**Powered left hand with forearm socket, for people who have lost a hand below the elbow**

**Who and why**
- The buyers are prosthetics clinics that fit, lend and repair hands themselves. A worn or broken finger should not take a hand out of use for long.
- The wearers are adults with a medium hand, who use it all day indoors and out.
- We need 100 left hands a year, in one size.

**What it must do**
- Power grip, three-finger grip, fingertip pinch and key grip. The other hand may help to change between grips.
- Open at least 80 mm between thumb and index; close fully in 1.2 s.
- Grip force: power 75 N, three-finger 30 N, key 26 N.
- Keep its grip when power is switched off or lost.
- Turn at the wrist by at least 280°, by hand, and stay put up to 3 N·m.
- Last 16 hours and 1,000 grips on one charge.

**Loads**
- A 15.5 kg bag (152 N) on the four fingers, with the forearm hanging or level
- 500 N leaning on the knuckles
- 32 N on an open fingertip, 40 N on the thumb tip, 40 N sideways on the index
- A knock on the back of a finger must do no harm.

**Size and mass**
- Wrist to middle fingertip: at most 210 mm
- Palm without thumb: at most 95 mm wide
- Forearm: passes a 105 mm sleeve
- Complete with battery: at most 950 g

**Must fit**
- A limb 72 mm across the elbow's condyles, ending 130 mm beyond them; each wearer's shape differs. The sound arm puts the wrist about 147 mm beyond the limb's end.
- The clinics' two muscle electrodes, 27 × 18 × 10 mm, 5 to 19 V
- Their 12 V chargers, with a 3.5 × 1.35 mm barrel plug

**Repair**
- A finger can be exchanged at the clinic's bench with hand tools, without opening wrist or forearm.

## Design

**1. What the loads ask of one finger**

The bag puts 152 / 4 = 38 N on each finger. With the finger bent to 90°, it acts 23 mm from the knuckle: 0.87 N·m. The fingertip load is worse. A finger whose two joints bend together moves its tip further per degree, so 32 N on the middle finger, just short of its open stop, acts on an effective 141 mm: 4.5 N·m. The drive must bear this, but need not produce it.

**2. Motors in the palm**

A motor inside each finger would leave the palm free. But of the 46 mm between knuckle and middle joint, the knuckle's barrel takes 13.5 mm and the end segment's tongue 5.4 mm. That leaves 27 mm for a 36 mm motor. One shared motor would fit, but in a pinch the index closes while the middle finger stays open. So four 12 mm motors lie in the palm, below knuckles on a 20 mm pitch, each beside its screw.

**3. A screw that holds without power**

A ball screw wastes less, but the bag would run it back and each finger would need a brake. A greased M3 screw has a lead angle of 3.4° against a friction angle above 5°, so it locks itself.

- **Force:** 4.1 mN·m × 5 × 37/17 × 0.85 = 38 mN·m at the screw. At 31% efficiency and 0.5 mm pitch that pulls 148 N.
- **Torque:** the crank pins sit 9 mm from the knuckle axis, which gives 1.3 N·m at the pinch. The motor sustains 1.7 mN·m, or 0.55 N·m at the knuckle.
- **Speed:** 17,000 rpm moves the bronze plunger 13 mm/s; its stroke is 12.5 mm.
- **Limit load:** 4.5 N·m on the open lever of 7.2 mm is 626 N. The thrust bearing is rated at 720 N static.

The lever falls to 4.4 mm in a shut finger. The bag then pulls 0.87 / 0.0044 = 200 N. The screw holds that, though the motor could not close against it.

**4. Fingers that give way to a knock**

A rigid link would send every knock into the screw. Instead, each drive pin bears on the end of an arc slot, so the finger can fold through 90° while the motor stands still; a spring opens it again. At 626 N each pin presses on its slot with 313 / (3 × 1) = 104 MPa. That is too much for the nylon cheeks, so 1 mm plates of 7075 are let into them. The drive link has a 0.9 × 2.8 mm neck, which parts at 2.5 mm² × 570 MPa = 1.4 kN.

**5. One motor bends two joints**

A crossed four-bar turns the middle joint 102° for 90° at the knuckle. Its coupling link is phosphor bronze, nickel-plated, and runs directly on steel pins. The silicone fingertips are moulded onto nylon stems, through two cross holes that lock them.

**6. A thumb that is bent by motor and swung by hand**

A second gear motor for the swing would add about 20 g, and the other hand may help. The thumb therefore swings 68° between two detented places, opposed and key grip. Its bending motor fits inside the thumb. With a 20:1 head and an M4 screw it gives about 185 N on a 13 mm lever: 2.4 N·m. The screw runs in a nut that rocks in the bracket, while a wishbone tilts the thumb. A 40 N pinch puts at most 40 × 76 / 11.5 = 264 N on the screw. The frame's fork rides on the nut and keeps bending off the screw.

**7. A metal frame under thin covers**

Load-bearing nylon shells would save metal, but each plunger and its screw must share one bore, and nylon creeps. The front chassis is milled from 6061, with four reamed guides. Each gear plate's spigot enters the same guide as its plunger. A 2.5 mm plate of 7075 closes the chassis into a box.

The box stands on the rear chassis through this plate and the thumb's pivot bolt. Of 500 N on the knuckles, the bolt takes 500 × 11.75 / 30.25 = 194 N and the plate 306 N. Sideways load on a part-closed index twists the plate's tongue, so its root on the middle finger's side has a 2 mm radius.

**8. A wrist that stays where it is put**

A disc spring clamps the aluminium coupling between a bronze washer and an acetal pad with 700 N. A pin in a groove limits the turn to 320°. A three-lug bayonet with one lock screw releases the whole hand for repair, and a coaxial plug carries supply and signals through any angle.

**9. A forearm in two shells**

One shell per wearer would mean refitting switch, jack and wrist ring each time. So only the 3 mm polypropylene inner socket is formed over the wearer's cast. It screws into a stock outer shell. Two wings with rubber pads, about 63 mm apart, hold behind the condyles. Should they slip, a harness over the shoulders holds hand and bag; its 20 mm webbing runs through two lugs at the shell's mouth.

The battery could sit outside the shell. Near the elbow, 87.6 + 18.5 = 106 mm exceeds the sleeve; nearer the wrist it would pass, but stand proud over empty space. So it lies inside, between limb and wrist, on a carrier whose springy legs also press the electrodes to the skin.

**10. Leads and control**

Each motor has six leads to the main board above the wrist. The thumb's pass under its gaiter with slack. The forearm's leads are long enough to draw the inner socket out until their plugs can be reached. The controller stores each drive's position at every stop, so nothing moves at power-up.

**How the pieces are made**

- **Milled aluminium:** chassis, knuckles, gear plates, drive links and thumb frame. Inner corners follow the cutter, mostly 2.1 mm radius or more.
- **Turned:** plungers, screws, pivots and wrist parts.
- **Laser-cut:** back plate, crank plates and strap lugs.
- **Sintered PA12:** covers, end segments and carrier. No tooling suits 100 a year; running bores are reamed.
- **Moulded:** proximal segments in PA6-GF30, 400 of each half a year, with draft on their webs; also the rubber and silicone parts.
- **Outer shell:** moulded in PC-ABS, which gives repeatable ribs and panel seats. At 100 a year the mould is hard to justify, so this stays open: its cost per shell has to be set against laminating or sintering before it is ordered.
- **Bought:** motors, bearings, pins, pack, electrodes, switch, plugs, harness and overglove; the last two are not in the model yet.

**Assembly and service**

1. Build the fingers, and the drives on their gear plates.
2. Screw the drives under the front chassis. Draw each finger down by its screw; fit gear cover and back plate.
3. Build wrist, rear chassis, thumb bracket and board.
4. Join the halves with the bolt's screw and four plate screws; plug in the front half's leads.
5. Fit thumb cover and thumb, plug in the thumb's lead, then fit palm shell, gaiter and back cover.
6. Fit switch, jack and wrist ring to the outer shell, and the empty carrier to the inner socket's end; then load the carrier. Plug in the leads, screw the inner socket into the shell, with a strap lug under the screw on each side, then turn the hand into its bayonet.

To exchange a finger, undo the back cover's four screws and the knuckle's two. Driving the finger open then pushes its knuckle off the frame.

**Check against the brief**

- **Grips and opening:** met; about 95 mm between the pads, against 80 mm.
- **Closing in 1.2 s:** met unloaded at 7.4 V; fingers 1.0 s, thumb 1.1 s. On a nearly empty pack, at about 6 V, the fingers would take 12.5 / 13 × 7.4 / 6 = 1.19 s, but the thumb 1.1 × 7.4 / 6 = 1.36 s: missed. Its stroke must be shortened by an eighth, for which the opening has room; a faster gear would cost the key grip. Then both are to be tested on such a pack.
- **Grip force:** to be tested. I estimate 90 N power, 35 N three-finger against the locked thumb, and 27 N key. Power grip weakens as the fingers near shut.
- **Grip without power:** the screws lock themselves; to be tested under vibration.
- **Wrist:** range met, 320° against 280°. Friction of about 4 N·m, with the nut at 700 N, is to be tested.
- **Charge:** to be tested. Standby takes about 0.85 Ah of 2.2, electrodes included; the rest gives some 1,600 grips at 1.5 A for 2 s.
- **Bag, arm hanging:** the finger drives hold, with 200 N on each thrust bearing against 720 N; the complete fingers are to be tested. The elbow grip is the weak spot: about 170 N estimated against 163 N of bag and arm, to be set and tested at fitting. If it slipped, hand and bag would fall, so the harness over the shoulders must hold them too. That puts 163 / 2 = 82 N on each lug's screw, and twice as much in a jerk, where I estimate that the wall bears 280 N; to be tested with the bag.
- **Bag, forearm level:** to be tested. The sockets nest over only 11 mm, so their screws take the bending. Ten would carry 2 × 47 N·m / (10 × 0.042 m) = 224 N each; I estimate the wall bears 280 N. That is too little in hand for a load that can fall, so there are sixteen screws, at 2 × 47 / (16 × 0.042) = 140 N each. At the wrist, the bag's 152 N × 86 mm = 13 N·m would lift the thrust pad if the ring nut were set to 600 N, which holds it up to 12 N·m. The nut is set to 700 N, which raises this limit to 12 × 700 / 600 = 14 N·m and the wrist's friction to about 4 N·m. That leaves 7%, less the hand's own weight, so the bag's test must also show that the pad stays seated; if it lifts, the nut must be set tighter, which this disc spring allows up to about 1,000 N, at the price of a stiffer wrist.
- **Leaning, 500 N:** load path worked out; to be tested.
- **Fingertip, 32 N:** met at the bearing, with only 15% in hand; the complete finger is to be tested. A harder blow may dent its races before the neck parts, so a bearing rated above the neck's 1.4 kN, or a weaker neck, has to be worked out before release.
- **Thumb, 40 N:** met at the bearing, 264 N against 720 N; the complete thumb is to be tested.
- **Index sideways, 40 N:** to be tested; I estimate 445 MPa in the tongue, against a yield of 503.
- **Knock:** the finger folds freely; to be tested.
- **Size:** met at 187 of 210 mm long, 84 of 95 mm palm and about 93 of 105 mm forearm.
- **Mass:** missed. The pieces add up to about 1,100 g, and I estimate the harness at 60 g: 1,160 g in all, 22% over. The metal frame and wrist are the first places to save. The pieces must lose 210 g, as far as their strength allows, which has to be worked out. If that falls short, would the buyer accept a heavier hand?
- **Limb, electrodes, charger:** met in size, with the wrist 147 mm beyond the limb's end, pockets for 27 × 18 × 10 mm electrodes, fed with 8.1 V, and a jack for the 3.5 × 1.35 mm plug; each socket's fit is to be tested on its wearer.
- **Finger exchange:** to be tested. The controller has a service command that runs the screw past its open stop, and back to draw the new finger on. A drive takes longer, since the chassis halves must part.
- **Water:** covers and sockets are not sealed, so the hand must stay dry. Outdoors it will meet rain, which can run in at the knuckles onto the finger motors, and between the sockets onto pack and power board. So it comes with a waterproof overglove that closes above the elbow, over the harness's straps; to be tested under a spray.

Harness, screws, nut setting and rain protection must pass their tests before the hand is released. The thumb's shorter stroke, the change to bearing or neck and the saving in mass are not in the model that follows; the last waits for the sums and the buyer's answer.

design.py (build123d, millimetres) builds the pieces and their assembly, and ends with product, the parts list, where each made piece names the folder of its shop programs. Its other words: bodies: what moves as one, the first standing still; joins: how the copies of a body hold; joints: a tree, each at 0 in the pose drawn; stops: copies that meet at the end of a range; loops: pins that close a linkage; couples: gears, screws, belts and cables; followers: pushed along until they touch; springs: their two ends; order: each copy with the way it comes from, and how far; show: about six seconds of the product at work; stands: false if it is held, hung or bolted down; mounted: what a wall, door or bench holds; slings: cloth or cord fast to two bodies; bends: pressed aside as the other moves; carries: the load of its use; yearly: how many are made in a year; spec: the ratings, loads, sizes and flows of such a product; drives: what moves each axis; tools: tool points with their payload; harnesses: wires and cables with their ends, holds and runs, cut to length. Part 1 of 4:

FILE: design.py
"""Left myoelectric hand with five lead-screw drives, on a friction wrist and a forearm socket."""

import math
from functools import cache
from itertools import zip_longest

from build123d import *


# ---- General
TIGHT = 0.02  # press fit
RUNNING = 0.03  # comes off a turned shaft
NYLON_PLAY = 0.04  # added to a bore that is reamed in nylon
FIT = 0.2  # a free fit
LEAD_IN = 0.3
DRAFT = 0.6  # degrees, in moulds
PITCH = {2: 0.4, 2.5: 0.45, 3: 0.5, 4: 0.7, 6: 1}
FAR = 150

# ---- Finger. Origin on the knuckle axis (x), z along the open finger, the palm toward -y; pairs are (y, z).
KNUCKLE_Y, FINGER_PITCH, FAN = 4.5, 20, 2
FINGERS = {"index": (92.5, "short", 46), "middle": (93, "long", 0), "ring": (92, "medium", 0), "little": (90.5, "short", 0)}  # height, tip, flexion
FLEXION = 90
BARREL_R, BARREL_EDGE, KNUCKLE_W, FORK_W, FINGER_W = 13.5, 0.6, 11.4, 11.9, 19
CHEEK_R, CHEEK_TIP_R, CHEEK_EDGE, CHEEK_TAPER, RECESS_EDGE = 13.8, 5.8, 2.4, 0.2, 0.6
CHEEK_BELLY, CHEEK_HOLLOW = (39, 28, 45), (-26, 22, -20)  # arcs of the palm side: centre and radius
WEB = [(-15, 13.2), (-3.5, 13.2), (-2.8, 16), (-3.8, 24), (-5, 29), (-15, 29)]
BACK_WALL = [(15, 10), (15, 39.3), (7.85, 39.3), (7.85, 30), (10.2, 16), (10.2, 10)]
PEGS, PEG_D, PEG_L, PEG_SLOT = [(9.2, 29.5), (-4.7, 15.6)], 1.8, 1.2, 0.5
SLOT_W, SLOT_SLOPE = 2.4, 12
FOOT_FRONT, FOOT_BACK, FOOT_Z, HEEL, HEEL_RAMP = -10.9, 10.5, -15, (12.5, 10), (1, 5)  # the heel is the open stop
FOOT_SCREWS, FOOT_THREAD, PASSAGE_D, KNUCKLE_BUSH = (-11.5, -4.5), 6.6, 6.8, (6, 8)
WINDOW = dict(outer=12.1, inner=4.1, top=3.5, front=-9.3, back=-2, floor=-13.6)
MILL_R = 2.1
MIDDLE_JOINT = (3.5, 45.5)
KNUCKLE_PIVOT = dict(d=4.5, grip=16, head=5.7, head_h=1.4, thread=3, depth=6)
MIDDLE_PIVOT = dict(d=3.2, grip=15.6, head=4.2, head_h=1.2, thread=2, depth=5)
DRIVER_SLOT = (0.6, 0.7)  # width and depth in pivots and lead screws
LINK_EYE = (-6.5, 6.5)  # from the middle joint
ANCHOR, PIN_D, PIN_PLAY = (7.4, 7.2), 2.5, 0.05  # crossed four-bar: 102 degrees for 90 at the knuckle
BLADE_T, LEAF_W, LEAF_Z, LEAF_RAMP = 2, 8, (32, 41.5), 30
LINK_FRONT, LINK_BACK, LINK_EYE_R = [(25.1, 45.5, 30), (-21.2, 15.7, -25)], [(-15, 22.5, 20), (*MIDDLE_JOINT, -5.7)], 2.4
LINK_SCREW = dict(d=2.5, head=3.6, head_h=1.2, shank=5.8, thread=2, thread_l=3, relief=(1.5, 0.9), slot=(0.5, 0.6))
TONGUE_W, TONGUE_R, LUG_FRONT, LUG_ARCS = 10, 5.4, -9.7, [(-7.2, 6, 2.5), (-8.5, 0.4, -3)]
RIM, RIM_TILT, TIP_LEAN = (-1.6, 9), -16, 16  # the fingertip's rim, from the middle joint
TIP_LENGTH = {"short": 29.5, "medium": 36, "long": 41}  # from the rim
TIP_RIM, TIP_WAIST, TIP_PAD, TIP_DOME = (16.8, 18.4), (14.6, 15), (15.4, 15), 13  # width, depth
INDEX_SKIRT = [  # height, width, depth, set back, lean, and fullness (2 is an ellipse)
    (-1.9, 17, 19.6, -1, -46, 3.4),
    (1.8, 16.3, 17.2, 0, -32, 3.3),
    (4.8, 15.2, 15.2, 0.2, -18, 2.7),
    (9, 14.6, 14.2, 0.4, -8, 2.2),
]
TIP_BEAD = (-0.2, 0.9, 0.2)  # the rolled rim: how much wider its first three rings are
CORE_R, CORE_END_R, CORE_SHORT, CORE_KEY = 5.2, 3.8, 3.5, (9, 3)  # the key: the first hole's height, and its diameter
SPRING = dict(wire=0.7, r=4, coils=8, pitch=0.72, leg=8, preload=75)  # 16 to 37 N mm and 1190 MPa at most
SPRING_ROOM, SPRING_WALL_END = (6.8, 4.55), -1.2  # width and radius; where the wall behind it ends

# ---- Finger drive, in the finger's frame
CRANK_R, CRANK_OPEN, DRIVE_PIN, DRIVE_SPAN = 9, 55, (3, 6), 16
CRANK_PLATE = dict(t=1, r=12.2, tab=(-2, 7, 0, 25))
DRIVE_LINK = dict(length=16, t=3, eye=2.8, toe=2.4, waist=2.8, yoke=11.2, bridge=(3.8, 0.8, 2), gap=(2.6, 2.6))
LINK_NECK = dict(at=6, t=0.9, r=2)  # the drive's weakest place: it parts at 1.4 kN, 2.3 times the 626 N that 32 N on a fingertip gives
SCREW_Y, PLUNGER_D, PLUNGER_TOP, PLUNGER_L, PLUNGER_SLOT, PLUNGER_THREAD = -6.8, 6.5, 2.5, 21.8, (3.2, 3), 7
MODULE, PINION_TEETH, WHEEL_TEETH, BACKLASH = 0.4, 17, 37, 0.04
MOTOR_Y = SCREW_Y + MODULE * (PINION_TEETH + WHEEL_TEETH) / 2
GEAR_W, HUB_L, PINION_HUB, WHEEL_HUB, FLAT = 3, 4, 5.6, 7.5, 0.35
MOTOR_D, MOTOR_L, MOTOR_SHAFT, MOTOR_PILOT, MOTOR_PCD = 12, 36, (2, 10), (4, 1), 9.5
ENCODER_L, ENCODER_FLAT = 5, 3
PLATE_Z, PLATE_T, PLATE_SEAT, PLATE_FLOOR, PLATE_NOSE, PLATE_R = -53.5, 6.5, 4.5, 2.2, 5.4, 7.6
PLATE_EARS, EAR_R, EAR_STEP, DRIVE_SCREW, PLATE_REBATE = [(-8.1, 0.2), (2.5, -13.7)], 2.1, (4.6, 1.5), (2, 8), (5.4, -0.5)
JOURNAL_D, COLLAR, THRUST, BUSH, CLIP = 3, (7, 1), (8, 3.5), (4.5, 3), (2.3, 6, 0.6)
LEAD_D, LEAD_FROM, LEAD_TO, CLIP_GROOVE = 3, 7.8, 26.5, (PLATE_T + 0.05, PLATE_T + 0.7)
SET_SCREW = (2, 3)

# ---- Palm. Origin on the wrist axis, at the socket's rim.
PALM = [  # z, thumb side, little-finger side, front, back, widest line, fullness of the two front corners and of the back
    (0.6, -27.5, 27.5, -27.5, 27.5, 0, 2, 2, 2),
    (5, -30.5, 30.5, -28, 28, 1.5, 2.1, 2.1, 2.1),
    (11, -34, 33.5, -27.5, 27, 3.5, 2.3, 2.3, 2.3),
    (21, -38.5, 36.5, -25.5, 25.5, 5.5, 2.7, 2.7, 2.3),
    (34, -42, 39, -22.5, 24, 6.5, 3.2, 3.1, 2.3),
    (47, -43, 40, -19.5, 23, 6.5, 4, 3.3, 2.4),
    (59, -43, 41, -16, 22.5, 6.5, 4.6, 3.6, 2.6),
    (70, -42, 41, -12, 22, 6.5, 4.5, 4, 3.2),
    (81, -41.5, 41, -10.5, 21.5, 6.5, 4.5, 4.5, 4),
]
WALL, SIDE_WALL, SEAM_GAP = 1.7, 2.6, 0.3
SEAMS = {  # by side: the screws (y, z), whose tab comes first, how far a tab reaches past its screw, its radius, and the seam's last bend (y, z)
    1: dict(screws=[(3.8, 56.5 - 11.5 * k) for k in range(4)], first=-1, reach=4, r=5.2, foot=(3.8, 11)),
    -1: dict(screws=[(3, 72), (4.5, 63.5), (6, 55), (7.5, 34)], first=1, reach=3.3, r=3.3, foot=(9.5, 11)),
}
COVER_SCREW, COVER_SEAT = (2, 4), 1.2
RIDGE = dict(high=5.4, front=-12, back=-6.6, edge=2, x=(-37, 38), corner=14, nose=2.5)
RIDGE_ARCH = (-14, 77.3, 300)  # the ridge's lower edge: its crown (x, z) and radius
SHOULDER = [(-4.5, 90, 0), (5.5, 78.5, 10), (-16, 43, -31.4), (12, 58, 0), (15, 58, 0), (15, 90, 0)]  # where the chassis shows: arcs, (y, z, radius)
SHOULDER_X = 33
PAD = [(-2.5, 67.3, 2.4), (-15, 27, -39), (27.7, 24.5, 3), (-54, 54, 89.8), (31.5, 63.3, 4), (10, -2, 72.7)]  # arcs, (x, z, radius)
PAD_SUNK, PAD_PROUD = 0.7, 0.5
PAD_BORDER, BELLOWS_LIP = [(-0.3, 0.7), (0.8, 0.85), (1.9, 0.65), (3, 0.25), (4.1, -0.15)], [(-0.6, 0.6), (0.5, 0.7), (1.5, 0.4), (2.4, -0.15)]  # (from the edge, height)
THENAR_TURN = -33  # the bellows' opening looks this way from the palm's front
THENAR_LIP_Y = -10.6  # where the thumb cover's lip ends
THENAR_SEAM = [(-50, 66.5), (-35, 66.2), (-20, 65.6), (-8, 63.5), (3, 58), (14.5, 48), (22, 35), (25.2, 18), (22, -3)]
OPENING = [(-16, 57.5), (2, 47), (14, 29), (14, 11), (-3, 3.2), (-22, 8), (-33, 27), (-32, 49)]
BELLOWS_WALL, BELLOWS_NECK = 1, (-2.2, 1.2)
CREASES = [  # top, palm side, bottom and far side of each crease, in the thumb bracket's frame; then how far the fold before it swells
    ((-6, -13, 51), (22, -14.5, 25), (2, -21.5, -2.5), (-20, -11, 25), 3.6),
    ((-1.5, -16, 44), (19, -22.5, 20), (-0.5, -33, 2), (-17, -20.5, 21), 2.6),
    ((0.5, -20.5, 41), (16.5, -30, 24), (0, -44.5, 16), (-14.5, -28, 25), 2.2),
    ((0, -23.5, 42.5), (13.5, -36, 34.5), (0, -49.5, 29.5), (-13.5, -35, 34.5), 1.7),
]
CREASE_SUNK, CREASE_SIDE = (6.5, 4.8, 1.6, 1), 110  # the creases are deeper on this side, which pays out as the thumb swings
FOLD = [(0, 0), (0.12, 0.52), (0.3, 0.9), (0.5, 1), (0.7, 0.9), (0.88, 0.52), (1, 0)]  # shares of a fold's length and height

# ---- Chassis
WEB_Y, GUIDE_Y, BEAM_Y, FLANK_Y = (0.7, 2.2), -7.2, -8.4, (-2.5, 10, 13.5)  # the levels that are milled; the flanks: front, back, and back where the chassis shows
GUIDE_W, SILL_X, SILL_H, BEAM_H, BEAM_APEX, PILLAR_H, POCKET_R = 9, (-28.5, 32), 4, 3.5, 50, 5.5, 2.6  # the beam's ends run out at 45 degrees, toward this height
PALM_RIBS, PALM_RIB_TOP = {"middle": -27, "ring": -37, "little": -42}, -20  # they back the palm shell against the grip, on these fingers' guides
GEAR_ROOM, COVER_WALL, SIDE_TAB = 0.5, 1, (8, 4.2)  # the tab: width and depth
GEAR_COVER_SCREW, GEAR_COVER_BOSS, SIDE_TAB_Z = (-8.6, -13.8), 6, 40
BACK_Y, BACK_T, BACK_TONGUE, LEAD_SLOT, PLUG_WINDOW = KNUCKLE_Y + FOOT_BACK, 2.5, 10, 4.5, (21.6, 12.5, 32)  # the window: width, lower and upper end
BACK_EDGE, BACK_ROOT_R = [(20.5, 9), (20.5, 50), (26.8, 70), (26.8, 74), (31, 74), (31, 80.8)], 2  # the radius at the roots of the knuckles' tongues
BACK_RELIEF = [(31.2, 74), (40, 74), (40, 86), (33, 82), (33, 78)]  # room for the back cover
POST_X, POST_TOP, POST_SCREWS, PLATE_SCREW = 15.5, 27.5, (13, 24), (2.5, 8)
BUTTON_AT, BUTTON_D, BUTTON_H = (-1, 58), 12, 5.3
INSERT, INSERT_WALL = (3, 3), 2.1
COVER_NUT, NUT_SEAT, NUT_SUNK = (2, 4, 1), 2, 1.2  # beside the little finger's wheel, a thin nut in a slot takes the third side screw
BASE_Z, BASE_D, BASE_HOLE, BASE_LUG, POST_SIZE = (4.5, 8.7), 50, 18, 3.2, (6, 6.5)
BOARD_Z, BOARD_T, BOARD_SCREWS, BOSS_D = 17, 1, [(-POST_X, 4), (22.4, -1.8)], 5
BOARD = [(-30, 8.2), (-30, -4.5), (-14, -4.5), (-10, -8.5), (-10, -20), (15, -20), (26, -12), (29.5, -4), (29.5, 8.2), (11.5, 8.2), (11.5, 14.5), (-11.5, 14.5), (-11.5, 8.2)]
FINGER_PLUGS, PROGRAM_PLUG, THUMB_PLUG = {"index": (-25, 4.9), "middle": (-5.4, 11.2), "ring": (5.4, 11.2), "little": (24.6, 4.9)}, (0, 11.2), (-2.4, -14.3)
WRIST_PLUG = (18, 1)

# ---- Thumb. The bracket's origin is on the swing axis; the thumb's on the trunnion, with z toward the tip.
SWING_AT, OPPOSED, SWING = (-20, -14), -5, 68  # opposed, the thumb meets index and middle finger alike
TRUNNION, TRUNNION_D, THUMB_LEAN, THUMB_RANGE = (-33, 22), 9, 14, (-15, 30)
PINCH, KEY_GRIP = (9, 40), 15  # where the tips meet: thumb and fingers; and the lateral thumb on the index
THUMB = [(20.5, 0, 25), (30, 0, 24.8), (42, -0.5, 23.8), (54, -1.2, 21.6), (68, -1, 20.8), (79, 0.6, 20.2)]  # z, middle y, diameter
THUMB_TIP, THUMB_PAD_T, CUFF_Z, CUFF_D = (1.2, 92), 1.5, 29.5, 23.4
THUMB_PAD = [(16, 37), (9, 40.5), (4.5, 49), (2.8, 60), (1, 72), (-4, 80), (-14, 84)]  # edge of the pad, (y, z)
BRACKET_Z, BRACKET_W, BRACKET_HUB, BRACKET_TAIL, BRACKET_CROTCH = (11.8, 28.5), 19, 5.5, (4.5, 3.5), -12
WISHBONE_AT, THUMB_EYE = (-18.5, 22), (10.3, 10.5)
WISHBONE = dict(t=5.5, eye=4, leg=3, end=2.9, fork=3, neck=9.5)
FRAME_W, FRAME_D, FRAME_Z, FRAME_SEAT, FRAME_SLOT = 13, 14, (-12, THUMB[0][0]), 9.4, 6.2
SLOT_SAW, SLOT_END = 32, 12  # the wishbone's slot runs out with the saw's radius
TUBE_D, TUBE_BORE, TUBE_TOP, TUBE_COLLAR = 15, 12.6, 46.5, (16, 1)  # the frame's tube, on which the shell sits
SHELL_BORE, MOTOR_GAP = TUBE_TOP + 1 - FRAME_Z[1], 0.6
CHANNEL, CHANNEL_Y, CHANNEL_BEND = (2.5, 4.4), -0.8, 5  # the way for the motor's leads: depth and width
SLEEVE, NOSE, THUMB_MOTOR_Z, THUMB_MOTOR_L, SHELL_SCREW, SHELL_SCREW_Z = (8, 9), (10, 0.5, 3.5), 29.5, 39, (2, 5), 23.5
THUMB_LEAD_D, THUMB_LEAD_FROM, THUMB_LEAD_L, THUMB_TAIL, TRUNNION_MOUTH = 4, -2.1, 20.5, 11.4, 5.2
SLEEVE_PIN, SLEEVE_WASHER, THUMB_SCREW = (1, 8), (3.2, 7, 0.5), {**LINK_SCREW, "shank": 8.8}
BOLT_D, BOLT_HEAD, BOLT_FLATS, BOLT_TOP, BOLT_THREAD, LUG_TOP, LUG_R = 6, 8, (7, 4), 45, 3, 50, 5.3
BOLT_TIP, BOLT_RELIEF = BASE_Z[0] + FIT, (2.3, 0.9)
CUFF_LIP, CUFF_GROOVE, THUMB_PAD_DRAW = (1.8, 1), 0.8, 12  # the lip: width and height; the pad is moulded and fitted at this angle to the thumb
CAM_T, CAM_R, CAM_NOTCH, CAM_FLANK, CAM_HORN, CAM_HOLLOW, CAM_CREST = 3, 10, 1.8, 55, (12.8, 1.8), 1.6, 1
CAM_SCREW_Y, CAM_SCREW, CAM_SCREW_HOLE, CAM_WASHER = -7.6, (3, 20), 4.2, (3.2, 7, 0.5)  # the wide hole sets the thumb by 4 degrees each way
DETENT_PIN = dict(bore=6.25, length=9, nose=2, flat=(1.8, 5.4), key=(1.5, 8), key_r=12.6)
RIB, RIB_W, RIB_TOP, DETENT_FLOOR = (10.6, 40), 8.6, 14.8, 6.5
DETENT_SCREW, DETENT_SLOT, DETENT_THREAD = (7, 3.5, 0.75), (1, 1.2), 5  # the screw: diameter, length and pitch
# 61 N in a notch, which holds 0.95 N m, 1.4 with friction; 95 N and 950 MPa on the crest, 44% of the wire's strength
DETENT_SPRING = dict(wire=1.2, outer=6, active_coils=10, free_length=22.5, fitted_length=19.3)
MAGNET, MAGNET_Z = (3, 2), 19.5

# ---- Wrist
WRIST_RANGE, WRIST_PCD, WRIST_SCREWS = 320, 30, (90, 200, 340)
FLANGE_Z, SPIGOT_D, SPIGOT_FLATS, SPIGOT_THREAD, SPIGOT_RELIEF, SPIGOT_END = 0.5, 24, 22, (20, 1), 1.5, -26
COUPLING_D, COUPLING_WAIST, COUPLING_Z, WRIST_BUSH, WRIST_PAD = 46, 32, (-16, 0), 27, (38.4, 45.6, 2)  # the pad: bore, outside, thickness
BUSH_SQUEEZE = 0.08  # the acetal bush is so much over its seat, and its bore closes by as much
FRICTION, DISC_SPRING, NUT, NUT_SCREW = (41, 1.5), (20.4, 40, 1, 1.86), (30, 6.5, 25, 2), (3, 5)  # the spring is 2.3 high when free
WASHER_Z = COUPLING_Z[0] - FRICTION[1]
NUT_Z = WASHER_Z - DISC_SPRING[3]  # the nut is set to 700 N: 4 N m of friction, and the pad stays seated up to 14 N m of tilt
STOP_R, STOP_PIN, STOP_GROOVE = 16.3, (3, 6), (3.4, 2.9)
RING_D, RING_BORE, RING_FLOOR, RING_FLANGE, RING_GROOVES, RING_GROOVE = 51, 42, (-31, -28), (54, 1.5), (-21, -27), (45, 5)  # the grooves key the adhesive
RING_HOLES = (6, 10, 28)  # in its floor: number, diameter and circle
LUGS, LUG_Z, LUG_GAPS, LUG_CUT, BAYONET_PIN, BAYONET_PIN_TURN = (90, 210, 330), (-11, -8), (57, 60), 6, (2, 4), 27.7  # the gaps: degrees in ring and coupling
LOCK_Z, LOCK_TURN, LOCK_SCREW, LOCK_DEPTH = -4.8, 90, (4, 6), 2
COAX_D, COAX_FLANGE, COAX_PIN, COAX_THREAD, COAX_TOP = 12, (15, 1.5), (6, 15), (10, 0.75), -4.5

# ---- Socket
SOCKET = [(0, 0, 61.4), (-20, 0, 62.8), (-40, 0, 64), (-60, -1, 66.8), (-80, -2.5, 70.8), (-100, -4.5, 75.3), (-120, -6.6, 80), (-140, -8.1, 83.5), (-160, -8.8, 85.4)]  # z, middle y, diameter; the back has 0.7 degrees of draft
SOCKET += [(-190, -9, 86.6), (-220, -9, 87.6)]
SOCKET_L, SOCKET_WALL, SOCKET_EDGE = -SOCKET[-1][0], 1.7, 2
SOCKET_RIBS, SOCKET_RIB_T = 12, 1.5  # round the lamination ring
LINER_TOP, LINER_END, LINER_NEST, LINER_WALL, LINER_DRAFT, LINER_FLARE = -144, -296, -209, 3, 1, 3  # its taper inside the outer socket, and beyond
LINER_GAP = 0.3  # for the scatter of its formed wall
LINER_CONE, LINER_FLAT, LINER_ARCS = 9, 15, (14, 30, 20)  # half angle, radius of the flat end, and of dome, hollow and shoulder
BRIM = [(-70, -130, 0), (-70, -226, 0), (-48, -242, -16), (-13, -277, 19), (15, -236, -6), (28, -260, 8), (45, -268, 0), (45, -130, 0)]  # arcs, (y, z, radius)
WING_PAD = dict(z=-280, turn=6, t=10.5, width=22, lip=1, crest=3, crest_r=4, arc=34, skive=0.4)
WING_STUD = dict(d=5, head=6.5, head_h=1.5, turn=8)
LINER_SCREW, LINER_INSERT, LINER_SCREWS, LINER_SCREW_Z = (3, 5), (4, 3), [22.5 * k for k in range(16)], -213  # this ring of screws takes the forearm's bending
STRAP_LUG, STRAP_SLOT, STRAP_LUG_T, STRAP_SCREW = [(0, 0, 5), (-9, -15, 5.5), (9, -15, 5.5)], (-10.5, 10.5, -16.5, -13.5), 1, (3, 6)  # arcs from the screw, (x, y, radius); the slot takes 20 mm webbing
ELECTRODE, ELECTRODE_Z = (18, 27, 10), -172
CARRIER_WALL, CARRIER_LEG, CARRIER_FOOT = 1.5, 12, 2
CARRIER_SCREWS, CARRIER_ACCESS = [(x, y) for y in (-18, 0) for x in (-6, 6)], 6.3  # the rear pair lies under the pack, and goes in through holes in its floor
POWER_Z, POWER_TURN, POWER_TILT, POWER_R = -56, -99, 6, 32.3
BEZEL, POWER_SWITCH = (25, 4.2), dict(barrel=16, head=17.5, head_h=1.2, button=11.5, button_h=3, dish=(6, 0.6), depth=14, tab=4, pitch=4, nut=19)
JACK_Z, JACK_TURN, JACK_TILT, JACK_R, PANEL_T = -50, POWER_TURN - 90, 4, 31.5, 2.6
PACK, PACK_AT, PACK_FOAM = (36.5, 18.5, 70), (0, 4, -101), (4, 14, 3)
PACK_GAP, HOLSTER_TOP, PACK_BAR = 2.1, -112, (9, 2, 2)  # the gap is the foam as squeezed; the bar: width, thickness and how far it lies behind the middle
TAPPING_SCREW, TAPPING_HOLE = (2.2, 9.5), (1.75, 8.5)
POWER_BOARD_SIZE, POWER_BOARD_AT, POWER_BOARD_SCREWS = (54, 42, 1.6), (0, -12, -118), [(x, y) for x in (-23, 23) for y in (-17, -1)]
POWER_PLUGS = {"jack": (-22.5, 14.5), "switch": (-12, 7.5), "wrist": (3.4, 12), "pack": (19.2, 12), "open": (16, -14), "close": (-17, -14)}
PLUG_PEGS, PLUG_PEG_Y, PLUG_PEG_D = [("wrist", -2.35), ("wrist", 2.35), ("pack", 0)], 4.32, 3  # of Micro-Fit 3.0 headers

# ---- Leads
WRIST_NETS, LEAD_PITCH, MOTOR_NETS = ["VBAT", "OPEN", "CLOSE", "GND"], 2.5, ["M1", "M2", "GND", "+3V3", "A", "B"]


# ---------------------------------------------------------------- geometry

def turn(point, angle):
    """A point of a plane, turned about the origin."""
    c, s = math.cos(math.radians(angle)), math.sin(math.radians(angle))
    return (point[0] * c - point[1] * s, point[0] * s + point[1] * c)


def slope(angle):
    return math.tan(math.radians(angle))


def plus(a, b):
    return tuple(p + q for p, q in zip(a, b))


def heading(a, b):
    return math.degrees(math.atan2(b[1] - a[1], b[0] - a[0]))


def belt(*arcs):
    """The face inside a taut belt that runs anticlockwise round circles (x, y, radius); a negative radius is a hollow."""
    runs, edges = [], []
    for a, b in zip(arcs, arcs[1:] + arcs[:1]):
        way = heading(a, b) + math.degrees(math.asin(max(-1, min(1, (a[2] - b[2]) / math.dist(a[:2], b[:2])))))
        runs.append((plus(a, turn((0, -a[2]), way)), plus(b, turn((0, -b[2]), way)), turn((1, 0), way)))
    for (start, end, way), following in zip(runs, runs[1:] + runs[:1]):
        if math.dist(start, end) > 1e-6:
            edges.append(Edge.make_line(start, end))
        if math.dist(end, following[0]) > 1e-6:
            edges.append(Edge.make_tangent_arc(end, way, following[0]))
    return Face(Wire(edges))


def polygon(points, radius=0):
    face = Face(Wire.make_polygon(points))
    face = face if face.normal_at().Z > 0 else Face(Wire.make_polygon(points[::-1]))
    return face.fillet_2d(radius, face.vertices()) if radius else face


def oblong(x0, x1, y0, y1, radius=0):
    return polygon([(x0, y0), (x1, y0), (x1, y1), (x0, y1)], radius)


def disc(r, at=(0, 0)):
    return Face(Wire.make_circle(r, Plane(origin=at)))


def nearest(shapes, *points):
    return [min(shapes, key=lambda s: (s.center() - Vector(p)).length) for p in points]


def across(face, x0, x1=None, mode=Mode.ADD):
    """Extrudes a (y, z) outline from x0 to x1, or x0 wide about the middle."""
    x0, x1 = (-x0 / 2, x0 / 2) if x1 is None else (x0, x1)
    return extrude(Plane.YZ.offset(x0) * face, x1 - x0, dir=(1, 0, 0), mode=mode)


def upright(face, z0, z1, mode=Mode.ADD, frame=Location()):
    """Extrudes an (x, y) outline from z0 to z1 of a frame."""
    return extrude(frame * Pos(0, 0, z0) * face, z1 - z0, dir=Plane(frame).z_dir, mode=mode)


def through(face, y0, y1, mode=Mode.ADD):
    """Extrudes an (x, z) outline from y0 to y1."""
    return upright(face, -y1, -y0, mode, FRONT)


def turned(points, frame=Location(), mode=Mode.ADD):
    """Revolves an (r, z) outline about a frame's z."""
    return revolve(frame * (Plane.XZ * polygon(points)), Axis(frame.position, Plane(frame).z_dir), mode=mode)


def seat(at, out=(0, 0, 1)):
    """A frame on a face, with z pointing out of it."""
    return Plane(origin=at, z_dir=out).location


def bore(frame, d, depth, mouth=0, point=False):
    """A hole down a frame's z, with a 90 degree mouth of that diameter, and a drill's point."""
    top = [(mouth / 2, 0), (d / 2, (d - mouth) / 2)] if mouth else [(d / 2, 0)]
    turned([(0, 0), *top, (d / 2, -depth), (0, -depth - 0.3 * d * point)], frame, Mode.SUBTRACT)


def tapped(frame, d, depth):
    """A blind tapped hole, drilled two pitches deeper."""
    bore(frame, d - PITCH[d], depth + 2 * PITCH[d], point=True)
    bore(frame, d, depth)


def ring_profile(bore_d, d, z0, z1, edge=LEAD_IN):
    a, b = bore_d / 2, d / 2
    return [(a, z0), (b - edge, z0), (b, z0 + edge), (b, z1 - edge), (b - edge, z1), (a, z1)]


def hoop(points):
    return Wire([Edge.make_spline([Vector(p) for p in points], periodic=True, parameters=list(range(len(points) + 1)))])


def skinned(*runs, ends=()):
    """The solid inside lofts through runs of rings, and flat ends."""
    faces = [face for run in runs for face in Shell.make_loft([hoop(ring) for ring in run], ruled=len(run) == 2).faces()]
    return Solid(Shell(faces + [Face(hoop(ring)) for ring in ends])).fix()


def oval(frame, width, depth, fullness=2):
    ways = [turn((1, 0), 112.5 + 22.5 * k) for k in range(16)]
    reaches = [(abs(c) ** fullness + abs(s) ** fullness) ** (-1 / fullness) for c, s in ways]
    return hoop([(frame * Pos(r * c * width / 2, r * s * depth / 2)).position for r, (c, s) in zip(reaches, ways)])


def dome():
    """Share of the height and of the width, up a rounded end."""
    return [turn((1, 0), angle)[::-1] for angle in (20, 38, 54, 66, 76, 84)]


def even(rows, count=24):
    """Rows (height, diameter, ...) at even steps along a smooth curve through the given ones, so that a loft doesn't bulge."""
    steps = [math.hypot(b[0] - a[0], (b[1] - a[1]) / 2) for a, b in zip(rows, rows[1:])]
    rates = [[(q - p) / h for p, q in zip(a, b)] for a, b, h in zip(rows, rows[1:], steps)]
    slopes = [rates[0], *([2 * p * q / (p + q) if p * q > 0 else 0 for p, q in zip(a, b)] for a, b in zip(rates, rates[1:])), rates[-1]]
    for i in range(count):
        s, k = i * sum(steps) / (count - 1), 0
        while k < len(steps) - 1 and s > steps[k]:
            s, k = s - steps[k], k + 1
        t, h = s / steps[k], steps[k]
        yield [a + t * t * (3 - 2 * t) * (b - a) + t * (1 - t) * h * ((1 - t) * p - t * q) for a, b, p, q in zip(rows[k], rows[k + 1], slopes[k], slopes[k + 1])]


# ---------------------------------------------------------------- linkages and frames

def link_eye(bend):
    return plus(MIDDLE_JOINT, turn(LINK_EYE, bend))


def middle_bend(flexion):
    """The angle that the crossed four-bar gives the middle joint."""
    anchor, link, arm = turn(ANCHOR, -flexion), math.dist(ANCHOR, link_eye(0)), math.hypot(*LINK_EYE)
    span = math.dist(MIDDLE_JOINT, anchor)
    return (heading(MIDDLE_JOINT, anchor) % 360) - math.degrees(math.acos((span**2 + arm**2 - link**2) / (2 * span * arm))) - heading((0, 0), LINK_EYE)


def crank_pin(flexion):
    return turn((0, CRANK_R), CRANK_OPEN + flexion)


def plunger_pin(flexion):
    y, z = crank_pin(flexion)
    return (SCREW_Y, z - math.sqrt(DRIVE_LINK["length"] ** 2 - (y - SCREW_Y) ** 2))


def thumb_lift(flexion):
    """How far the wishbone lifts the thumb along its screw."""
    y, z = turn(plus(WISHBONE_AT, turn(TRUNNION, 180)), flexion - THUMB_LEAN)
    return z + math.sqrt(WISHBONE_L**2 - (y - THUMB_EYE[0]) ** 2) - THUMB_EYE[1]


class Finger:
    """The frames of one finger's links, in the palm."""

    def __init__(self, k, name):
        self.n, self.name, (height, self.tip, self.flexion) = k + 1, name, FINGERS[name]
        self.bend = middle_bend(self.flexion)
        self.knuckle = Pos((k - 1.5) * FINGER_PITCH, KNUCKLE_Y, height) * Rot(0, (k - 1) * FAN, 0)
        self.proximal = self.knuckle * Rot(self.flexion, 0, 0)
        self.joint = self.proximal * Pos(0, *MIDDLE_JOINT)
        self.distal = self.joint * Rot(self.bend, 0, 0)
        self.coupler = self.knuckle * Pos(0, *ANCHOR) * Rot(heading(ANCHOR, turn(link_eye(self.bend), self.flexion)) - heading(ANCHOR, link_eye(0)), 0, 0) * Pos(0, *turn(ANCHOR, 180))
        self.plunger = self.knuckle * Pos(0, *plunger_pin(self.flexion))
        self.link = self.plunger * Rot(heading(plunger_pin(self.flexion), crank_pin(self.flexion)), 0, 0) * Plane.YZ.location
        self.plate = self.knuckle * Pos(0, 0, PLATE_Z)
        self.screw = self.plate * Pos(0, SCREW_Y, 0) * Rot(0, 0, 90)
        self.motor = self.plate * Pos(0, MOTOR_Y, PLATE_FLOOR)
        self.wheel = self.screw * Pos(0, 0, -COLLAR[1])
        self.pinion = self.plate * Pos(0, MOTOR_Y, -COLLAR[1]) * Rot(0, 0, 90)
        self.flat = Pos(self.knuckle.position.X, height) * Rot(0, 0, (1 - k) * FAN)  # the knuckle's frame, seen from the front

    def seen(self, x, z):
        return tuple((self.flat * Pos(x, z)).position)[:2]


def radial(r, angle, z, tilt=0):
    """A frame on the socket's wall, with z outward and y upward."""
    return Pos(0, 0, z) * Rot(0, 0, angle + 90) * Pos(0, -r, 0) * Rot(90 - tilt, 0, 0)


def side_x(side, z):
    """Where the covers bear on the chassis."""
    low, high = next((a, b) for a, b in zip(PALM, PALM[1:]) if z <= b[0])
    k = 2 if side > 0 else 1
    return low[k] + (high[k] - low[k]) * (z - low[0]) / (high[0] - low[0]) - side * SIDE_WALL


def nest_radius(z):
    """Of the inner socket, where it lies in the outer one and beyond."""
    return SOCKET[-1][2] / 2 - SOCKET_WALL - LINER_GAP - (z + SOCKET_L) * slope(LINER_DRAFT if z > -SOCKET_L else LINER_FLARE)


def cone_radius(z):
    """Of the inner socket, round the limb."""
    return LINER_FLAT + LINER_ARCS[0] / math.cos(math.radians(LINER_CONE)) + (LINER_TOP - LINER_ARCS[0] - z) * slope(LINER_CONE)


def motor_nets(name):
    return [net if net in ("GND", "+3V3") else f"{name.upper()}_{net}" for net in MOTOR_NETS]


DIGITS = [Finger(k, name) for k, name in enumerate(FINGERS)]
X, Y, Z = Vector(1, 0, 0), Vector(0, 1, 0), Vector(0, 0, 1)
ALONG_X, INWARD, FRONT = Rot(0, 90, 0), Rot(180, 0, 0), Plane.XZ.location
HAND = Pos(0, 0, -LINER_END) * Rot(0, 0, -90)
BRACKET = Pos(*SWING_AT) * Rot(0, 0, OPPOSED)
THUMB_FRAME = BRACKET * Pos(0, *TRUNNION) * Rot(THUMB_LEAN, 0, 0)
THUMB_PIN = plus(TRUNNION, turn(THUMB_EYE, THUMB_LEAN))
WISHBONE_L = math.dist(WISHBONE_AT, THUMB_PIN)
SLEEVE_Z = FRAME_SEAT + PLATE_T + SLEEVE_WASHER[2] + 0.1
FRAME_CROTCH = TRUNNION_D / 2 - RUNNING - thumb_lift(THUMB_RANGE[0])
THENAR = Rot(0, 0, THENAR_TURN) * FRONT
CAM_Z = BRACKET_Z[0] - CAM_T
DETENT = Pos(*SWING_AT, CAM_Z + CAM_T / 2) * ALONG_X
DETENT_R = CAM_R - CAM_NOTCH
DETENT_KEY = seat(DETENT.position + (DETENT_PIN["key_r"], 0, DETENT_PIN["flat"][0] + DETENT_PIN["key"][0] / 2 + 0.1), -Y)
TIP_AXIS, RIM_PLANE = Pos(0, *RIM) * Rot(TIP_LEAN, 0, 0), Pos(0, *RIM) * Rot(RIM_TILT, 0, 0)
LINK_INSERT = seat((-TONGUE_W / 2, *LINK_EYE), -X)
COVER_SEATS = [seat((side_x(side, z), y, z), X * side) for side, seam in SEAMS.items() for y, z in seam["screws"]]
INSERT_SEATS = [place for k, place in enumerate(COVER_SEATS) if k != NUT_SEAT and place.position.Z < SIDE_TAB_Z]
NUT_FRAME = Plane(COVER_SEATS[NUT_SEAT].position - X * NUT_SUNK, Z, X).location
DRIVE_Z, MOTOR_ROOM = PLATE_Z + PLATE_SEAT, MOTOR_D / 2 + FIT
DRIVE_SEATS = [f.plate * seat((*at, EAR_STEP[1]), -Z) for f in DIGITS for at in PLATE_EARS]
GEAR_COVER_SEATS = [f.plate * seat((*GEAR_COVER_SCREW, EAR_STEP[1]), -Z) for f in DIGITS[2:]]
PILLARS = [tuple((p + q) / 2 for p, q in zip(a.seen(0, z), b.seen(0, z))) for a, b in zip(DIGITS, DIGITS[1:]) for z in (DRIVE_Z + PILLAR_H / 2, FOOT_Z - PILLAR_H / 2)]
POSTS = [(side * POST_X, z) for side in (-1, 1) for z in POST_SCREWS]
POWER, JACK = radial(POWER_R, POWER_TURN, POWER_Z, POWER_TILT), radial(JACK_R, JACK_TURN, JACK_Z, JACK_TILT)
LOCK, BAYONET_TURN = radial(COUPLING_D / 2 - LOCK_DEPTH, LOCK_TURN, LOCK_Z), 180 / len(LUGS)
BAYONET_STOP = radial(RING_D / 2, LUGS[0] + BAYONET_PIN_TURN, (COUPLING_Z[0] + LUG_Z[0]) / 2)
PANELS = [(POWER, POWER_TILT, BEZEL[0], POWER_SWITCH["barrel"] + 2 * FIT), (JACK, JACK_TILT, 13, 8 + 2 * FIT)]  # the seat, its tilt, its diameter and its hole
LINER_AXIS, POWER_BOARD = Pos(0, SOCKET[-1][1]), Pos(POWER_BOARD_AT) * FRONT
LINER_INSERTS = [LINER_AXIS * radial(nest_radius(LINER_SCREW_Z), angle, LINER_SCREW_Z, LINER_DRAFT) for angle in LINER_SCREWS]
LINER_SEATS, CARRIER_INSERTS = [place * Pos(0, 0, SOCKET_WALL + LINER_GAP) for place in LINER_INSERTS], [Pos(*at, LINER_TOP) for at in CARRIER_SCREWS]
STRAP_SEATS, LINER_SCREW_SEATS = LINER_SEATS[::8], [place for k, place in enumerate(LINER_SEATS) if k % 8]  # the lugs sit on the condyles' sides
WING_PADS = [LINER_AXIS * Pos(0, 0, WING_PAD["z"]) * Rot(0, 0, angle) for angle in (-WING_PAD["turn"], 180 + WING_PAD["turn"])]
WING_STUDS = [radial(nest_radius(WING_PAD["z"] + WING_PAD["crest"]), side * WING_STUD["turn"], WING_PAD["crest"], LINER_FLARE) for side in (-1, 1)]
WING_HOLES = [pad * stud * Pos(0, 0, 1) for pad in WING_PADS for stud in WING_STUDS]
ELECTRODES = [LINER_AXIS * radial(cone_radius(ELECTRODE_Z), angle, ELECTRODE_Z, LINER_CONE) * Pos(0, 0, -LINER_WALL - 1) for angle in (0, 180)]
PACK_BAR_AT, PACK_SCREWS = Pos(PACK_AT) * Pos(0, PACK_BAR[2], PACK[2] / 2 + PACK_GAP), [(side * (PACK[0] / 2 + PACK_GAP + BOSS_D / 2), 0) for side in (-1, 1)]


# ---------------------------------------------------------------- finger

def knuckle_outline():
    with BuildSketch() as side:
        Circle(BARREL_R)
        add(oblong(0, FAR, -FAR, HEEL[1]), mode=Mode.SUBTRACT)
        add(polygon([(FOOT_FRONT, 0), (FOOT_FRONT, FOOT_Z), (FOOT_BACK, FOOT_Z), (FOOT_BACK, HEEL_RAMP[0]), (HEEL[0], HEEL_RAMP[1]), HEEL, (0, HEEL[1])]))
        hollows = (FOOT_FRONT, -math.sqrt(BARREL_R**2 - FOOT_FRONT**2)), (FOOT_BACK, HEEL_RAMP[0]), (math.sqrt(BARREL_R**2 - HEEL[1] ** 2), HEEL[1])
        fillet(nearest(side.vertices(), *hollows), MILL_R)
        fillet(side.vertices().group_by(Axis.Y)[0], BARREL_EDGE + 0.2)
    return side.face()


def crank_arc(r, start, end, width):
    """An arc slot round the knuckle axis, between two angles from the finger toward the palm."""
    with BuildSketch() as slot:
        SlotArc(Edge.make_three_point_arc(*(turn((0, r), a) for a in (start, (start + end) / 2, end))), width)
    return slot.face()


def crank_window():
    """The yoke's room. Its roof stops the yoke when the finger is open, and the drive homes on it"""
    s, (y, z) = WINDOW, crank_pin(0)
    front, back, floor = s["front"] + MILL_R, s["back"] - MILL_R, s["floor"] + MILL_R
    waist = (s["front"] - MILL_R, -math.sqrt((s["outer"] + MILL_R + 0.1) ** 2 - (s["front"] - MILL_R) ** 2), -MILL_R)
    return belt((y, z + DRIVE_LINK["eye"] - s["top"], s["top"]), (0, 0, s["outer"]), waist, (front, floor, MILL_R), (back, floor, MILL_R), (back, -5.5, MILL_R), (0, 0, -s["inner"]))


def make_knuckle_block():
    with BuildPart() as block:
        across(knuckle_outline(), KNUCKLE_W)
        chamfer(block.faces().filter_by(Axis.X).edges(), BARREL_EDGE)
        across(crank_window(), KNUCKLE_W, mode=Mode.SUBTRACT)
        across(Pos(-BARREL_R, 0) * Rot(0, 0, SLOT_SLOPE) * oblong(-FAR, FAR, 0, FAR), SLOT_W, mode=Mode.SUBTRACT)
        bore(seat((KNUCKLE_W / 2, 0, 0), X), KNUCKLE_BUSH[0], KNUCKLE_W, KNUCKLE_BUSH[0] + 2 * LEAD_IN)
        bore(seat((KNUCKLE_W / 2, *ANCHOR), X), PIN_D - TIGHT, KNUCKLE_W, PIN_D + 2 * LEAD_IN)
        bore(seat((0, SCREW_Y, FOOT_Z), -Z), PASSAGE_D, -FOOT_Z - PASSAGE_D / 2, point=True)
        for z in FOOT_SCREWS:
            tapped(seat((0, FOOT_BACK, z), Y), 2.5, FOOT_THREAD)
    return block.part


def cheek_outline(grow=0):
    return belt(*((y, z, r + grow) for y, z, r in ((0, 0, CHEEK_R), (*MIDDLE_JOINT, CHEEK_TIP_R), CHEEK_BELLY, CHEEK_HOLLOW)))


def crank_plate_outline(grow=0):
    y0, y1, z0, z1 = CRANK_PLATE["tab"]
    with BuildSketch() as outline:
        add([disc(CRANK_PLATE["r"] + grow), oblong(y0 - grow, y1 + grow, z0, z1 + grow)])
        fillet([v for v in outline.vertices() if v.Y > CRANK_R], 2)
    return outline.face()


def crank_slot(longer=0):
    slack = math.degrees(FIT / CRANK_R)
    return crank_arc(CRANK_R, CRANK_OPEN - FLEXION - longer, CRANK_OPEN - slack + longer, DRIVE_PIN[0] + 2 * FIT)


def make_crank_plate():
    """Lies in a cheek. The drive pin bears on the end of its slot, so a knock folds the finger freely"""
    with BuildPart() as plate:
        upright(crank_plate_outline() - crank_slot(), 0, CRANK_PLATE["t"])
        bore(seat((0, 0, CRANK_PLATE["t"])), KNUCKLE_PIVOT["d"], CRANK_PLATE["t"])
    return plate.part


def cheek(side):
    """One side of the proximal segment."""
    with BuildPart() as plate:
        across(cheek_outline(), side * FORK_W / 2, side * FINGER_W)
        split(bisect_by=Plane(Pos(side * FINGER_W / 2, 0, 0) * Rot(0, side * (90 - CHEEK_TAPER), 0)), keep=Keep.BOTTOM)
        fillet(max(plate.faces(), key=lambda f: side * f.center().X).edges(), CHEEK_EDGE)
        for at, pivot in ((0, 0), KNUCKLE_PIVOT), (MIDDLE_JOINT, MIDDLE_PIVOT):
            across(disc((pivot["d"] + NYLON_PLAY) / 2, at), FAR, mode=Mode.SUBTRACT)
            across(disc(pivot["head"] / 2 + FIT, at), side * pivot["grip"] / 2, side * FINGER_W, Mode.SUBTRACT)
        recess = KNUCKLE_PIVOT["head"] + 2 * FIT
        bore(seat((side * (FINGER_W + FIT) / 2, 0, 0), X * side), recess - FIT, 1, recess + 2 * RECESS_EDGE)
        across(crank_plate_outline(FIT / 2), 0, side * (FORK_W / 2 + CRANK_PLATE["t"]), Mode.SUBTRACT)
        across(crank_slot(2), 0, side * (DRIVE_SPAN / 2 + SEAM_GAP), Mode.SUBTRACT)
    return plate.part


def make_proximal_segment():
    with BuildPart() as segment:
        with BuildSketch() as walls:
            add([polygon(WEB), polygon(BACK_WALL)])
            add(cheek_outline(), mode=Mode.INTERSECT)
            Circle(CHEEK_R + 0.1, mode=Mode.SUBTRACT)
        for wall in walls.faces():
            extrude(Plane.YZ.offset(FORK_W / 2) * wall, FORK_W, dir=-X, taper=DRAFT)
        add(cheek(1))
        for at in PEGS:
            turned(ring_profile(0, PEG_D, -1, PEG_L), seat((-FORK_W / 2, *at), -X))
    return segment.part


def make_proximal_cheek():
    """The first peg places it, and the second, in a slot, keeps it from turning"""
    with BuildPart() as plate:
        add(cheek(-1))
        with BuildSketch(Plane.YZ.offset(-FORK_W / 2)):
            with Locations(PEGS[0]):
                Circle((PEG_D + FIT) / 2)
            with Locations(PEGS[1]):
                SlotCenterToCenter(PEG_SLOT, PEG_D + FIT, heading(*PEGS))
        extrude(amount=-PEG_L - LEAD_IN, mode=Mode.SUBTRACT)
    return plate.part


def distal_core(size):
    """The primed stem that a fingertip is moulded on. The silicone runs through its two cross holes, and can neither pull off nor turn"""
    end, (key_z, key_d) = TIP_LENGTH[size] - CORE_SHORT - CORE_END_R, CORE_KEY
    with BuildPart() as core:
        with BuildSketch(Plane(TIP_AXIS * FRONT)):
            with BuildLine():
                flank = Polyline((0, end + CORE_END_R), (0, -CORE_R), (CORE_R, -CORE_R), (CORE_R, key_z + key_d), (CORE_END_R, end))
                RadiusArc(flank @ 1, flank @ 0, -CORE_END_R)
            make_face()
        revolve(axis=Axis(TIP_AXIS.position, Plane(TIP_AXIS).z_dir))
        for z in key_z, end - key_d:
            bore(TIP_AXIS * seat((2 * CORE_R, 0, z), X), key_d, 4 * CORE_R)
    return core.part


def distal_tongue():
    with BuildPart() as tongue:
        across(belt((0, 0, TONGUE_R), (TONGUE_R, 2 * RIM[1], 0), (LUG_FRONT, 2 * RIM[1], 0), *LUG_ARCS), TONGUE_W)
        fillet([e for f in tongue.faces().filter_by(Axis.X) for e in f.edges() if e.center().Z < 2 * RIM[1] - 1], 0.7)
        split(bisect_by=Plane(RIM_PLANE), keep=Keep.BOTTOM)
        across(disc(TONGUE_R - 1), KNUCKLE_W)
    return tongue.part


def distal_segment(size):
    s, (room_w, room_r) = LINK_SCREW, SPRING_ROOM
    leg_y, leg_x = SPRING["r"] + SPRING["wire"] / 2, SPRING["coils"] * SPRING["pitch"] / 2
    with BuildPart() as segment:
        add(distal_tongue())
        add(distal_core(size).split(Plane(RIM_PLANE)))
        across(disc((MIDDLE_PIVOT["d"] + NYLON_PLAY) / 2), FAR, mode=Mode.SUBTRACT)
        across(oblong(-FAR, LINK_EYE[0] + LINK_EYE_R + 0.8, -FAR, RIM[1] + 1) + oblong(-FAR, 0, -FAR, 2), SLOT_W, mode=Mode.SUBTRACT)
        lean = Rot(0, 0, TIP_LEAN)
        across(lean * oblong(-room_r, leg_y, -FAR, room_r, 3), room_w, mode=Mode.SUBTRACT)  # the spring's room
        across(lean * oblong(0, FAR, -FAR, SPRING_WALL_END), room_w, mode=Mode.SUBTRACT)
        across(lean * oblong(leg_y - 1.4, leg_y, 0, SPRING["leg"] + 0.5), leg_x - 1, room_w / 2, Mode.SUBTRACT)
        head = seat((TONGUE_W / 2, *LINK_EYE), X)
        bore(head, s["head"] + FIT, s["head_h"])
        bore(head, s["d"] + NYLON_PLAY, TONGUE_W)
        bore(LINK_INSERT, *INSERT)
    return segment.part


def make_distal_segment_short():
    return distal_segment("short")


def make_distal_segment_medium():
    return distal_segment("medium")


def make_distal_segment_long():
    return distal_segment("long")

def fingertip_sections(size):
    """From rim to tip: height, width, depth, set back, lean and fullness."""
    pad = TIP_LENGTH[size] - TIP_DOME
    between = lambda a, b, f: [p + (q - p) * f for p, q in zip(a, b)]
    tilt = RIM_TILT - TIP_LEAN
    rows = [(0, *TIP_RIM, 0, tilt), (pad / 4, *between(TIP_RIM, TIP_WAIST, 0.7), 0.6, 0.55 * tilt), (pad / 2, *TIP_WAIST, 0.9, tilt / 4), (pad, *TIP_PAD, -0.2, 0)]
    rows += [(pad + up * TIP_DOME, *(size * wide**1.15 for size in TIP_PAD), -0.2 - 0.6 * up, 0) for up, wide in dome()]
    return [(*row, 2) for row in rows]


def fingertip_skin(sections, beads=TIP_BEAD):
    rings = zip_longest(even(sections, 44), beads, fillvalue=0)
    return Solid.make_loft([oval(TIP_AXIS * Pos(0, back, z) * Rot(lean, 0, 0), width + bead, depth + bead, fullness) for (z, width, depth, back, lean, fullness), bead in rings])


def index_skin():
    """The short tip's pad on a squarer skirt, which covers the tongue right up to the cheeks as they lie in the shut finger."""
    shut = Rot(0, 0, -middle_bend(FLEXION)) * Pos(*turn(MIDDLE_JOINT, 180)) * cheek_outline(FIT)
    with BuildPart() as skin:
        add(fingertip_skin(INDEX_SKIRT + fingertip_sections("short")[3:], beads=()))
        for side in (-1, 1):
            across(shut, side * TONGUE_W / 2, side * FINGER_W, Mode.SUBTRACT)
    return skin.part


def make_fingertip_index():
    with BuildPart() as tip:
        add(index_skin())
        add(distal_tongue() + distal_core("short").split(Plane(RIM_PLANE)), mode=Mode.SUBTRACT)
    return tip.part


def fingertip(size):
    with BuildPart() as tip:
        add(fingertip_skin(fingertip_sections(size)))
        add(distal_core(size), mode=Mode.SUBTRACT)
    return tip.part


def make_fingertip_short():
    return fingertip("short")


def make_fingertip_medium():
    return fingertip("medium")


def make_fingertip_long():
    return fingertip("long")


def coupling_link_outline():
    return belt((*ANCHOR, LINK_EYE_R), *LINK_BACK, (*link_eye(0), LINK_EYE_R), *LINK_FRONT)


def leaf_ramp():
    return (LEAF_W - BLADE_T) / 2 / math.tan(math.radians(LEAF_RAMP))


def make_coupling_link():
    low, high = LEAF_Z
    half = [(LEAF_W / 2, low), (LEAF_W / 2, high), (BLADE_T / 2, high + leaf_ramp())]
    with BuildPart() as link:
        with BuildSketch(mode=Mode.PRIVATE) as front:
            add(polygon(half + [(-x, z) for x, z in half[::-1]]))
            fillet(front.vertices().group_by(Axis.Y)[0], (LEAF_W - BLADE_T) / 2)
            Rectangle(BLADE_T, FAR)
        across(coupling_link_outline(), 2 * LEAF_W)
        upright(front.face(), -FAR, FAR, Mode.INTERSECT, FRONT)
        across(disc((PIN_D + PIN_PLAY) / 2, ANCHOR), FAR, mode=Mode.SUBTRACT)
        across(disc(LINK_SCREW["d"] / 2, link_eye(0)), FAR, mode=Mode.SUBTRACT)
    return link.part


def driver_slot(z, out, size=DRIVER_SLOT):
    """For a screwdriver, across the end of a pin that faces up (1) or down (-1)."""
    width, depth = size
    across(oblong(-width / 2, width / 2, z - out * depth, z + out), FAR, mode=Mode.SUBTRACT)


def pivot(d, grip, head, head_h, thread, depth):
    r = (d - RUNNING) / 2
    with BuildPart() as pin:
        turned([(0, -head_h), (head / 2 - LEAD_IN, -head_h), (head / 2, LEAD_IN - head_h), (head / 2, 0), (r, 0), (r, grip - 0.2), (r - 0.2, grip), (0, grip)])
        tapped(seat((0, 0, grip)), thread, depth)
        driver_slot(-head_h, -1)
    return pin.part


def make_knuckle_pivot():
    return pivot(**KNUCKLE_PIVOT)


def make_middle_pivot():
    return pivot(**MIDDLE_PIVOT)


def shoulder_screw(s):
    r, t, end = (s["d"] - RUNNING) / 2, s["thread"] / 2, -s["shank"] - s["thread_l"]
    with BuildPart() as screw:
        turned([(0, s["head_h"]), (s["head"] / 2, s["head_h"]), (s["head"] / 2, 0), (r, 0), (r, -s["shank"]), (t, -s["shank"]), (t, end + 0.25), (t - 0.25, end), (0, end)])
        upright(disc(s["d"]) - disc(s["relief"][0] / 2), -s["shank"] - s["relief"][1], -s["shank"], Mode.SUBTRACT)
        across(oblong(-s["slot"][0] / 2, s["slot"][0] / 2, s["head_h"] - s["slot"][1], FAR), FAR, mode=Mode.SUBTRACT)
    return screw.part


def make_link_screw():
    return shoulder_screw(LINK_SCREW)


def return_spring(bend):
    s, lean = SPRING, TIP_LEAN + bend
    half = s["coils"] * s["pitch"] / 2
    with BuildPart() as spring:
        turned(ring_profile(2 * s["r"] - s["wire"] - 0.02, 2 * s["r"] + s["wire"] - 0.02, -half - s["wire"] / 2 - 0.02, half + s["wire"] / 2 + 0.02, 0.1), ALONG_X)
        upright(disc(s["wire"] / 2, (-half, s["r"])), -s["leg"], 0)
        upright(disc(s["wire"] / 2, (half, s["r"])), 0, s["leg"], frame=Rot(lean, 0, 0))
    return spring.part


def make_return_spring():
    return return_spring(0)


def make_index_spring():
    return return_spring(DIGITS[0].bend)


# ---------------------------------------------------------------- finger drive

def yoke_outline():
    s = DRIVE_LINK
    below, behind, r = s["bridge"]
    return belt((s["length"], 0, s["eye"]), (s["length"] - below, -behind, r))


def drive_link_outline():
    s = DRIVE_LINK
    with BuildSketch() as outline:
        add([disc(s["toe"]), yoke_outline(), oblong(0, s["length"], -s["waist"] / 2, s["waist"] / 2)])
        fillet([v for v in outline.vertices() if abs(abs(v.Y) - s["waist"] / 2) < 1e-4], MILL_R)
    return outline.face()


def make_drive_link():
    """A yoke with a pin in each ear; the coupling link passes between the ears when a knock folds the finger."""
    s = DRIVE_LINK
    (gap, deep), half = s["gap"], s["yoke"] / 2
    with BuildPart() as link:
        upright(drive_link_outline(), -s["t"] / 2, s["t"] / 2)
        upright(yoke_outline(), -half, half)
        upright(oblong(s["length"] - deep, FAR, -FAR, FAR), -gap / 2, gap / 2, Mode.SUBTRACT)
        bore(seat((0, 0, s["t"] / 2)), PIN_D + PIN_PLAY, s["t"])
        for side in (-1, 1):
            upright(disc(LINK_NECK["r"], (LINK_NECK["at"], side * (LINK_NECK["t"] / 2 + LINK_NECK["r"]))), -FAR, FAR, Mode.SUBTRACT, FRONT)
            bore(seat((s["length"], 0, side * half), Z * side), DRIVE_PIN[0] - TIGHT, half, DRIVE_PIN[0] + 2 * LEAD_IN)
    return link.part


def make_plunger():
    """The lead nut, forked for the drive link."""
    with BuildPart() as plunger:
        turned(ring_profile(LEAD_D, PLUNGER_D - 2 * RUNNING, -PLUNGER_L, PLUNGER_TOP))
        bore(seat((0, 0, PLUNGER_TOP)), LEAD_D + 0.1, PLUNGER_TOP + PLUNGER_L - PLUNGER_THREAD, point=True)
        bore(seat((0, 0, -PLUNGER_L), -Z), LEAD_D, 1, LEAD_D + 1)
        across(oblong(-FAR, FAR, -PLUNGER_SLOT[1], FAR), PLUNGER_SLOT[0], mode=Mode.SUBTRACT)
        across(disc((PIN_D - TIGHT) / 2), FAR, mode=Mode.SUBTRACT)
    return plunger.part


def shaft_flat(d, z0, z1):
    upright(oblong(-d, d, -d, FLAT - d / 2), z0, z1, Mode.SUBTRACT)


def make_lead_screw():
    r, tail, groove = (JOURNAL_D - TIGHT) / 2, -COLLAR[1] - GEAR_W - HUB_L, CLIP_GROOVE[0]
    with BuildPart() as screw:
        turned(ring_profile(0, 2 * r, tail, LEAD_FROM))
        upright(disc(COLLAR[0] / 2), -COLLAR[1], 0)
        turned([(0, groove), (LEAD_D / 2, groove), (LEAD_D / 2, LEAD_TO - LEAD_IN), (LEAD_D / 2 - LEAD_IN, LEAD_TO), (0, LEAD_TO)])
        upright(disc(LEAD_D) - disc(CLIP[0] / 2), *CLIP_GROOVE, Mode.SUBTRACT)
        shaft_flat(JOURNAL_D, tail, tail + HUB_L)
        driver_slot(tail, -1)
    return screw.part


def gear_outline(teeth):
    """Involute teeth of 20 degrees."""
    pitch_r, pressure = MODULE * teeth / 2, math.radians(20)
    base, root, tip = pitch_r * math.cos(pressure), pitch_r - 1.25 * MODULE, pitch_r + MODULE
    involute = lambda a: math.tan(a) - a
    half = lambda r: math.degrees((math.pi * MODULE - 2 * BACKLASH) / (4 * pitch_r) + involute(pressure) - involute(math.acos(min(base / r, 1))))
    edges, step = [], 360 / teeth
    for k in range(teeth):
        at = lambda r, side, tooth=k: turn((r, 0), tooth * step + side * half(r))
        foot = max(base, root + 0.05)
        for side in (-1, 1):
            edges += [Edge.make_line(at(root, side), at(foot, side)), Edge.make_three_point_arc(at(foot, side), at(pitch_r, side), at(tip, side))]
        edges += [Edge.make_line(at(tip, -1), at(tip, 1)), Edge.make_line(at(root, 1), at(root, -1, k + 1))]
    return Face(Wire(edges))


def gear(teeth, hub, shaft):
    with BuildPart() as wheel:
        upright(gear_outline(teeth), -GEAR_W, 0)
        upright(disc(hub / 2), -GEAR_W - HUB_L, -GEAR_W)
        bore(seat((0, 0, 0)), shaft, FAR, shaft + 2 * LEAD_IN)
        bore(seat((0, -hub, -GEAR_W - HUB_L / 2), -Y), SET_SCREW[0], hub - 0.1)
    return wheel.part
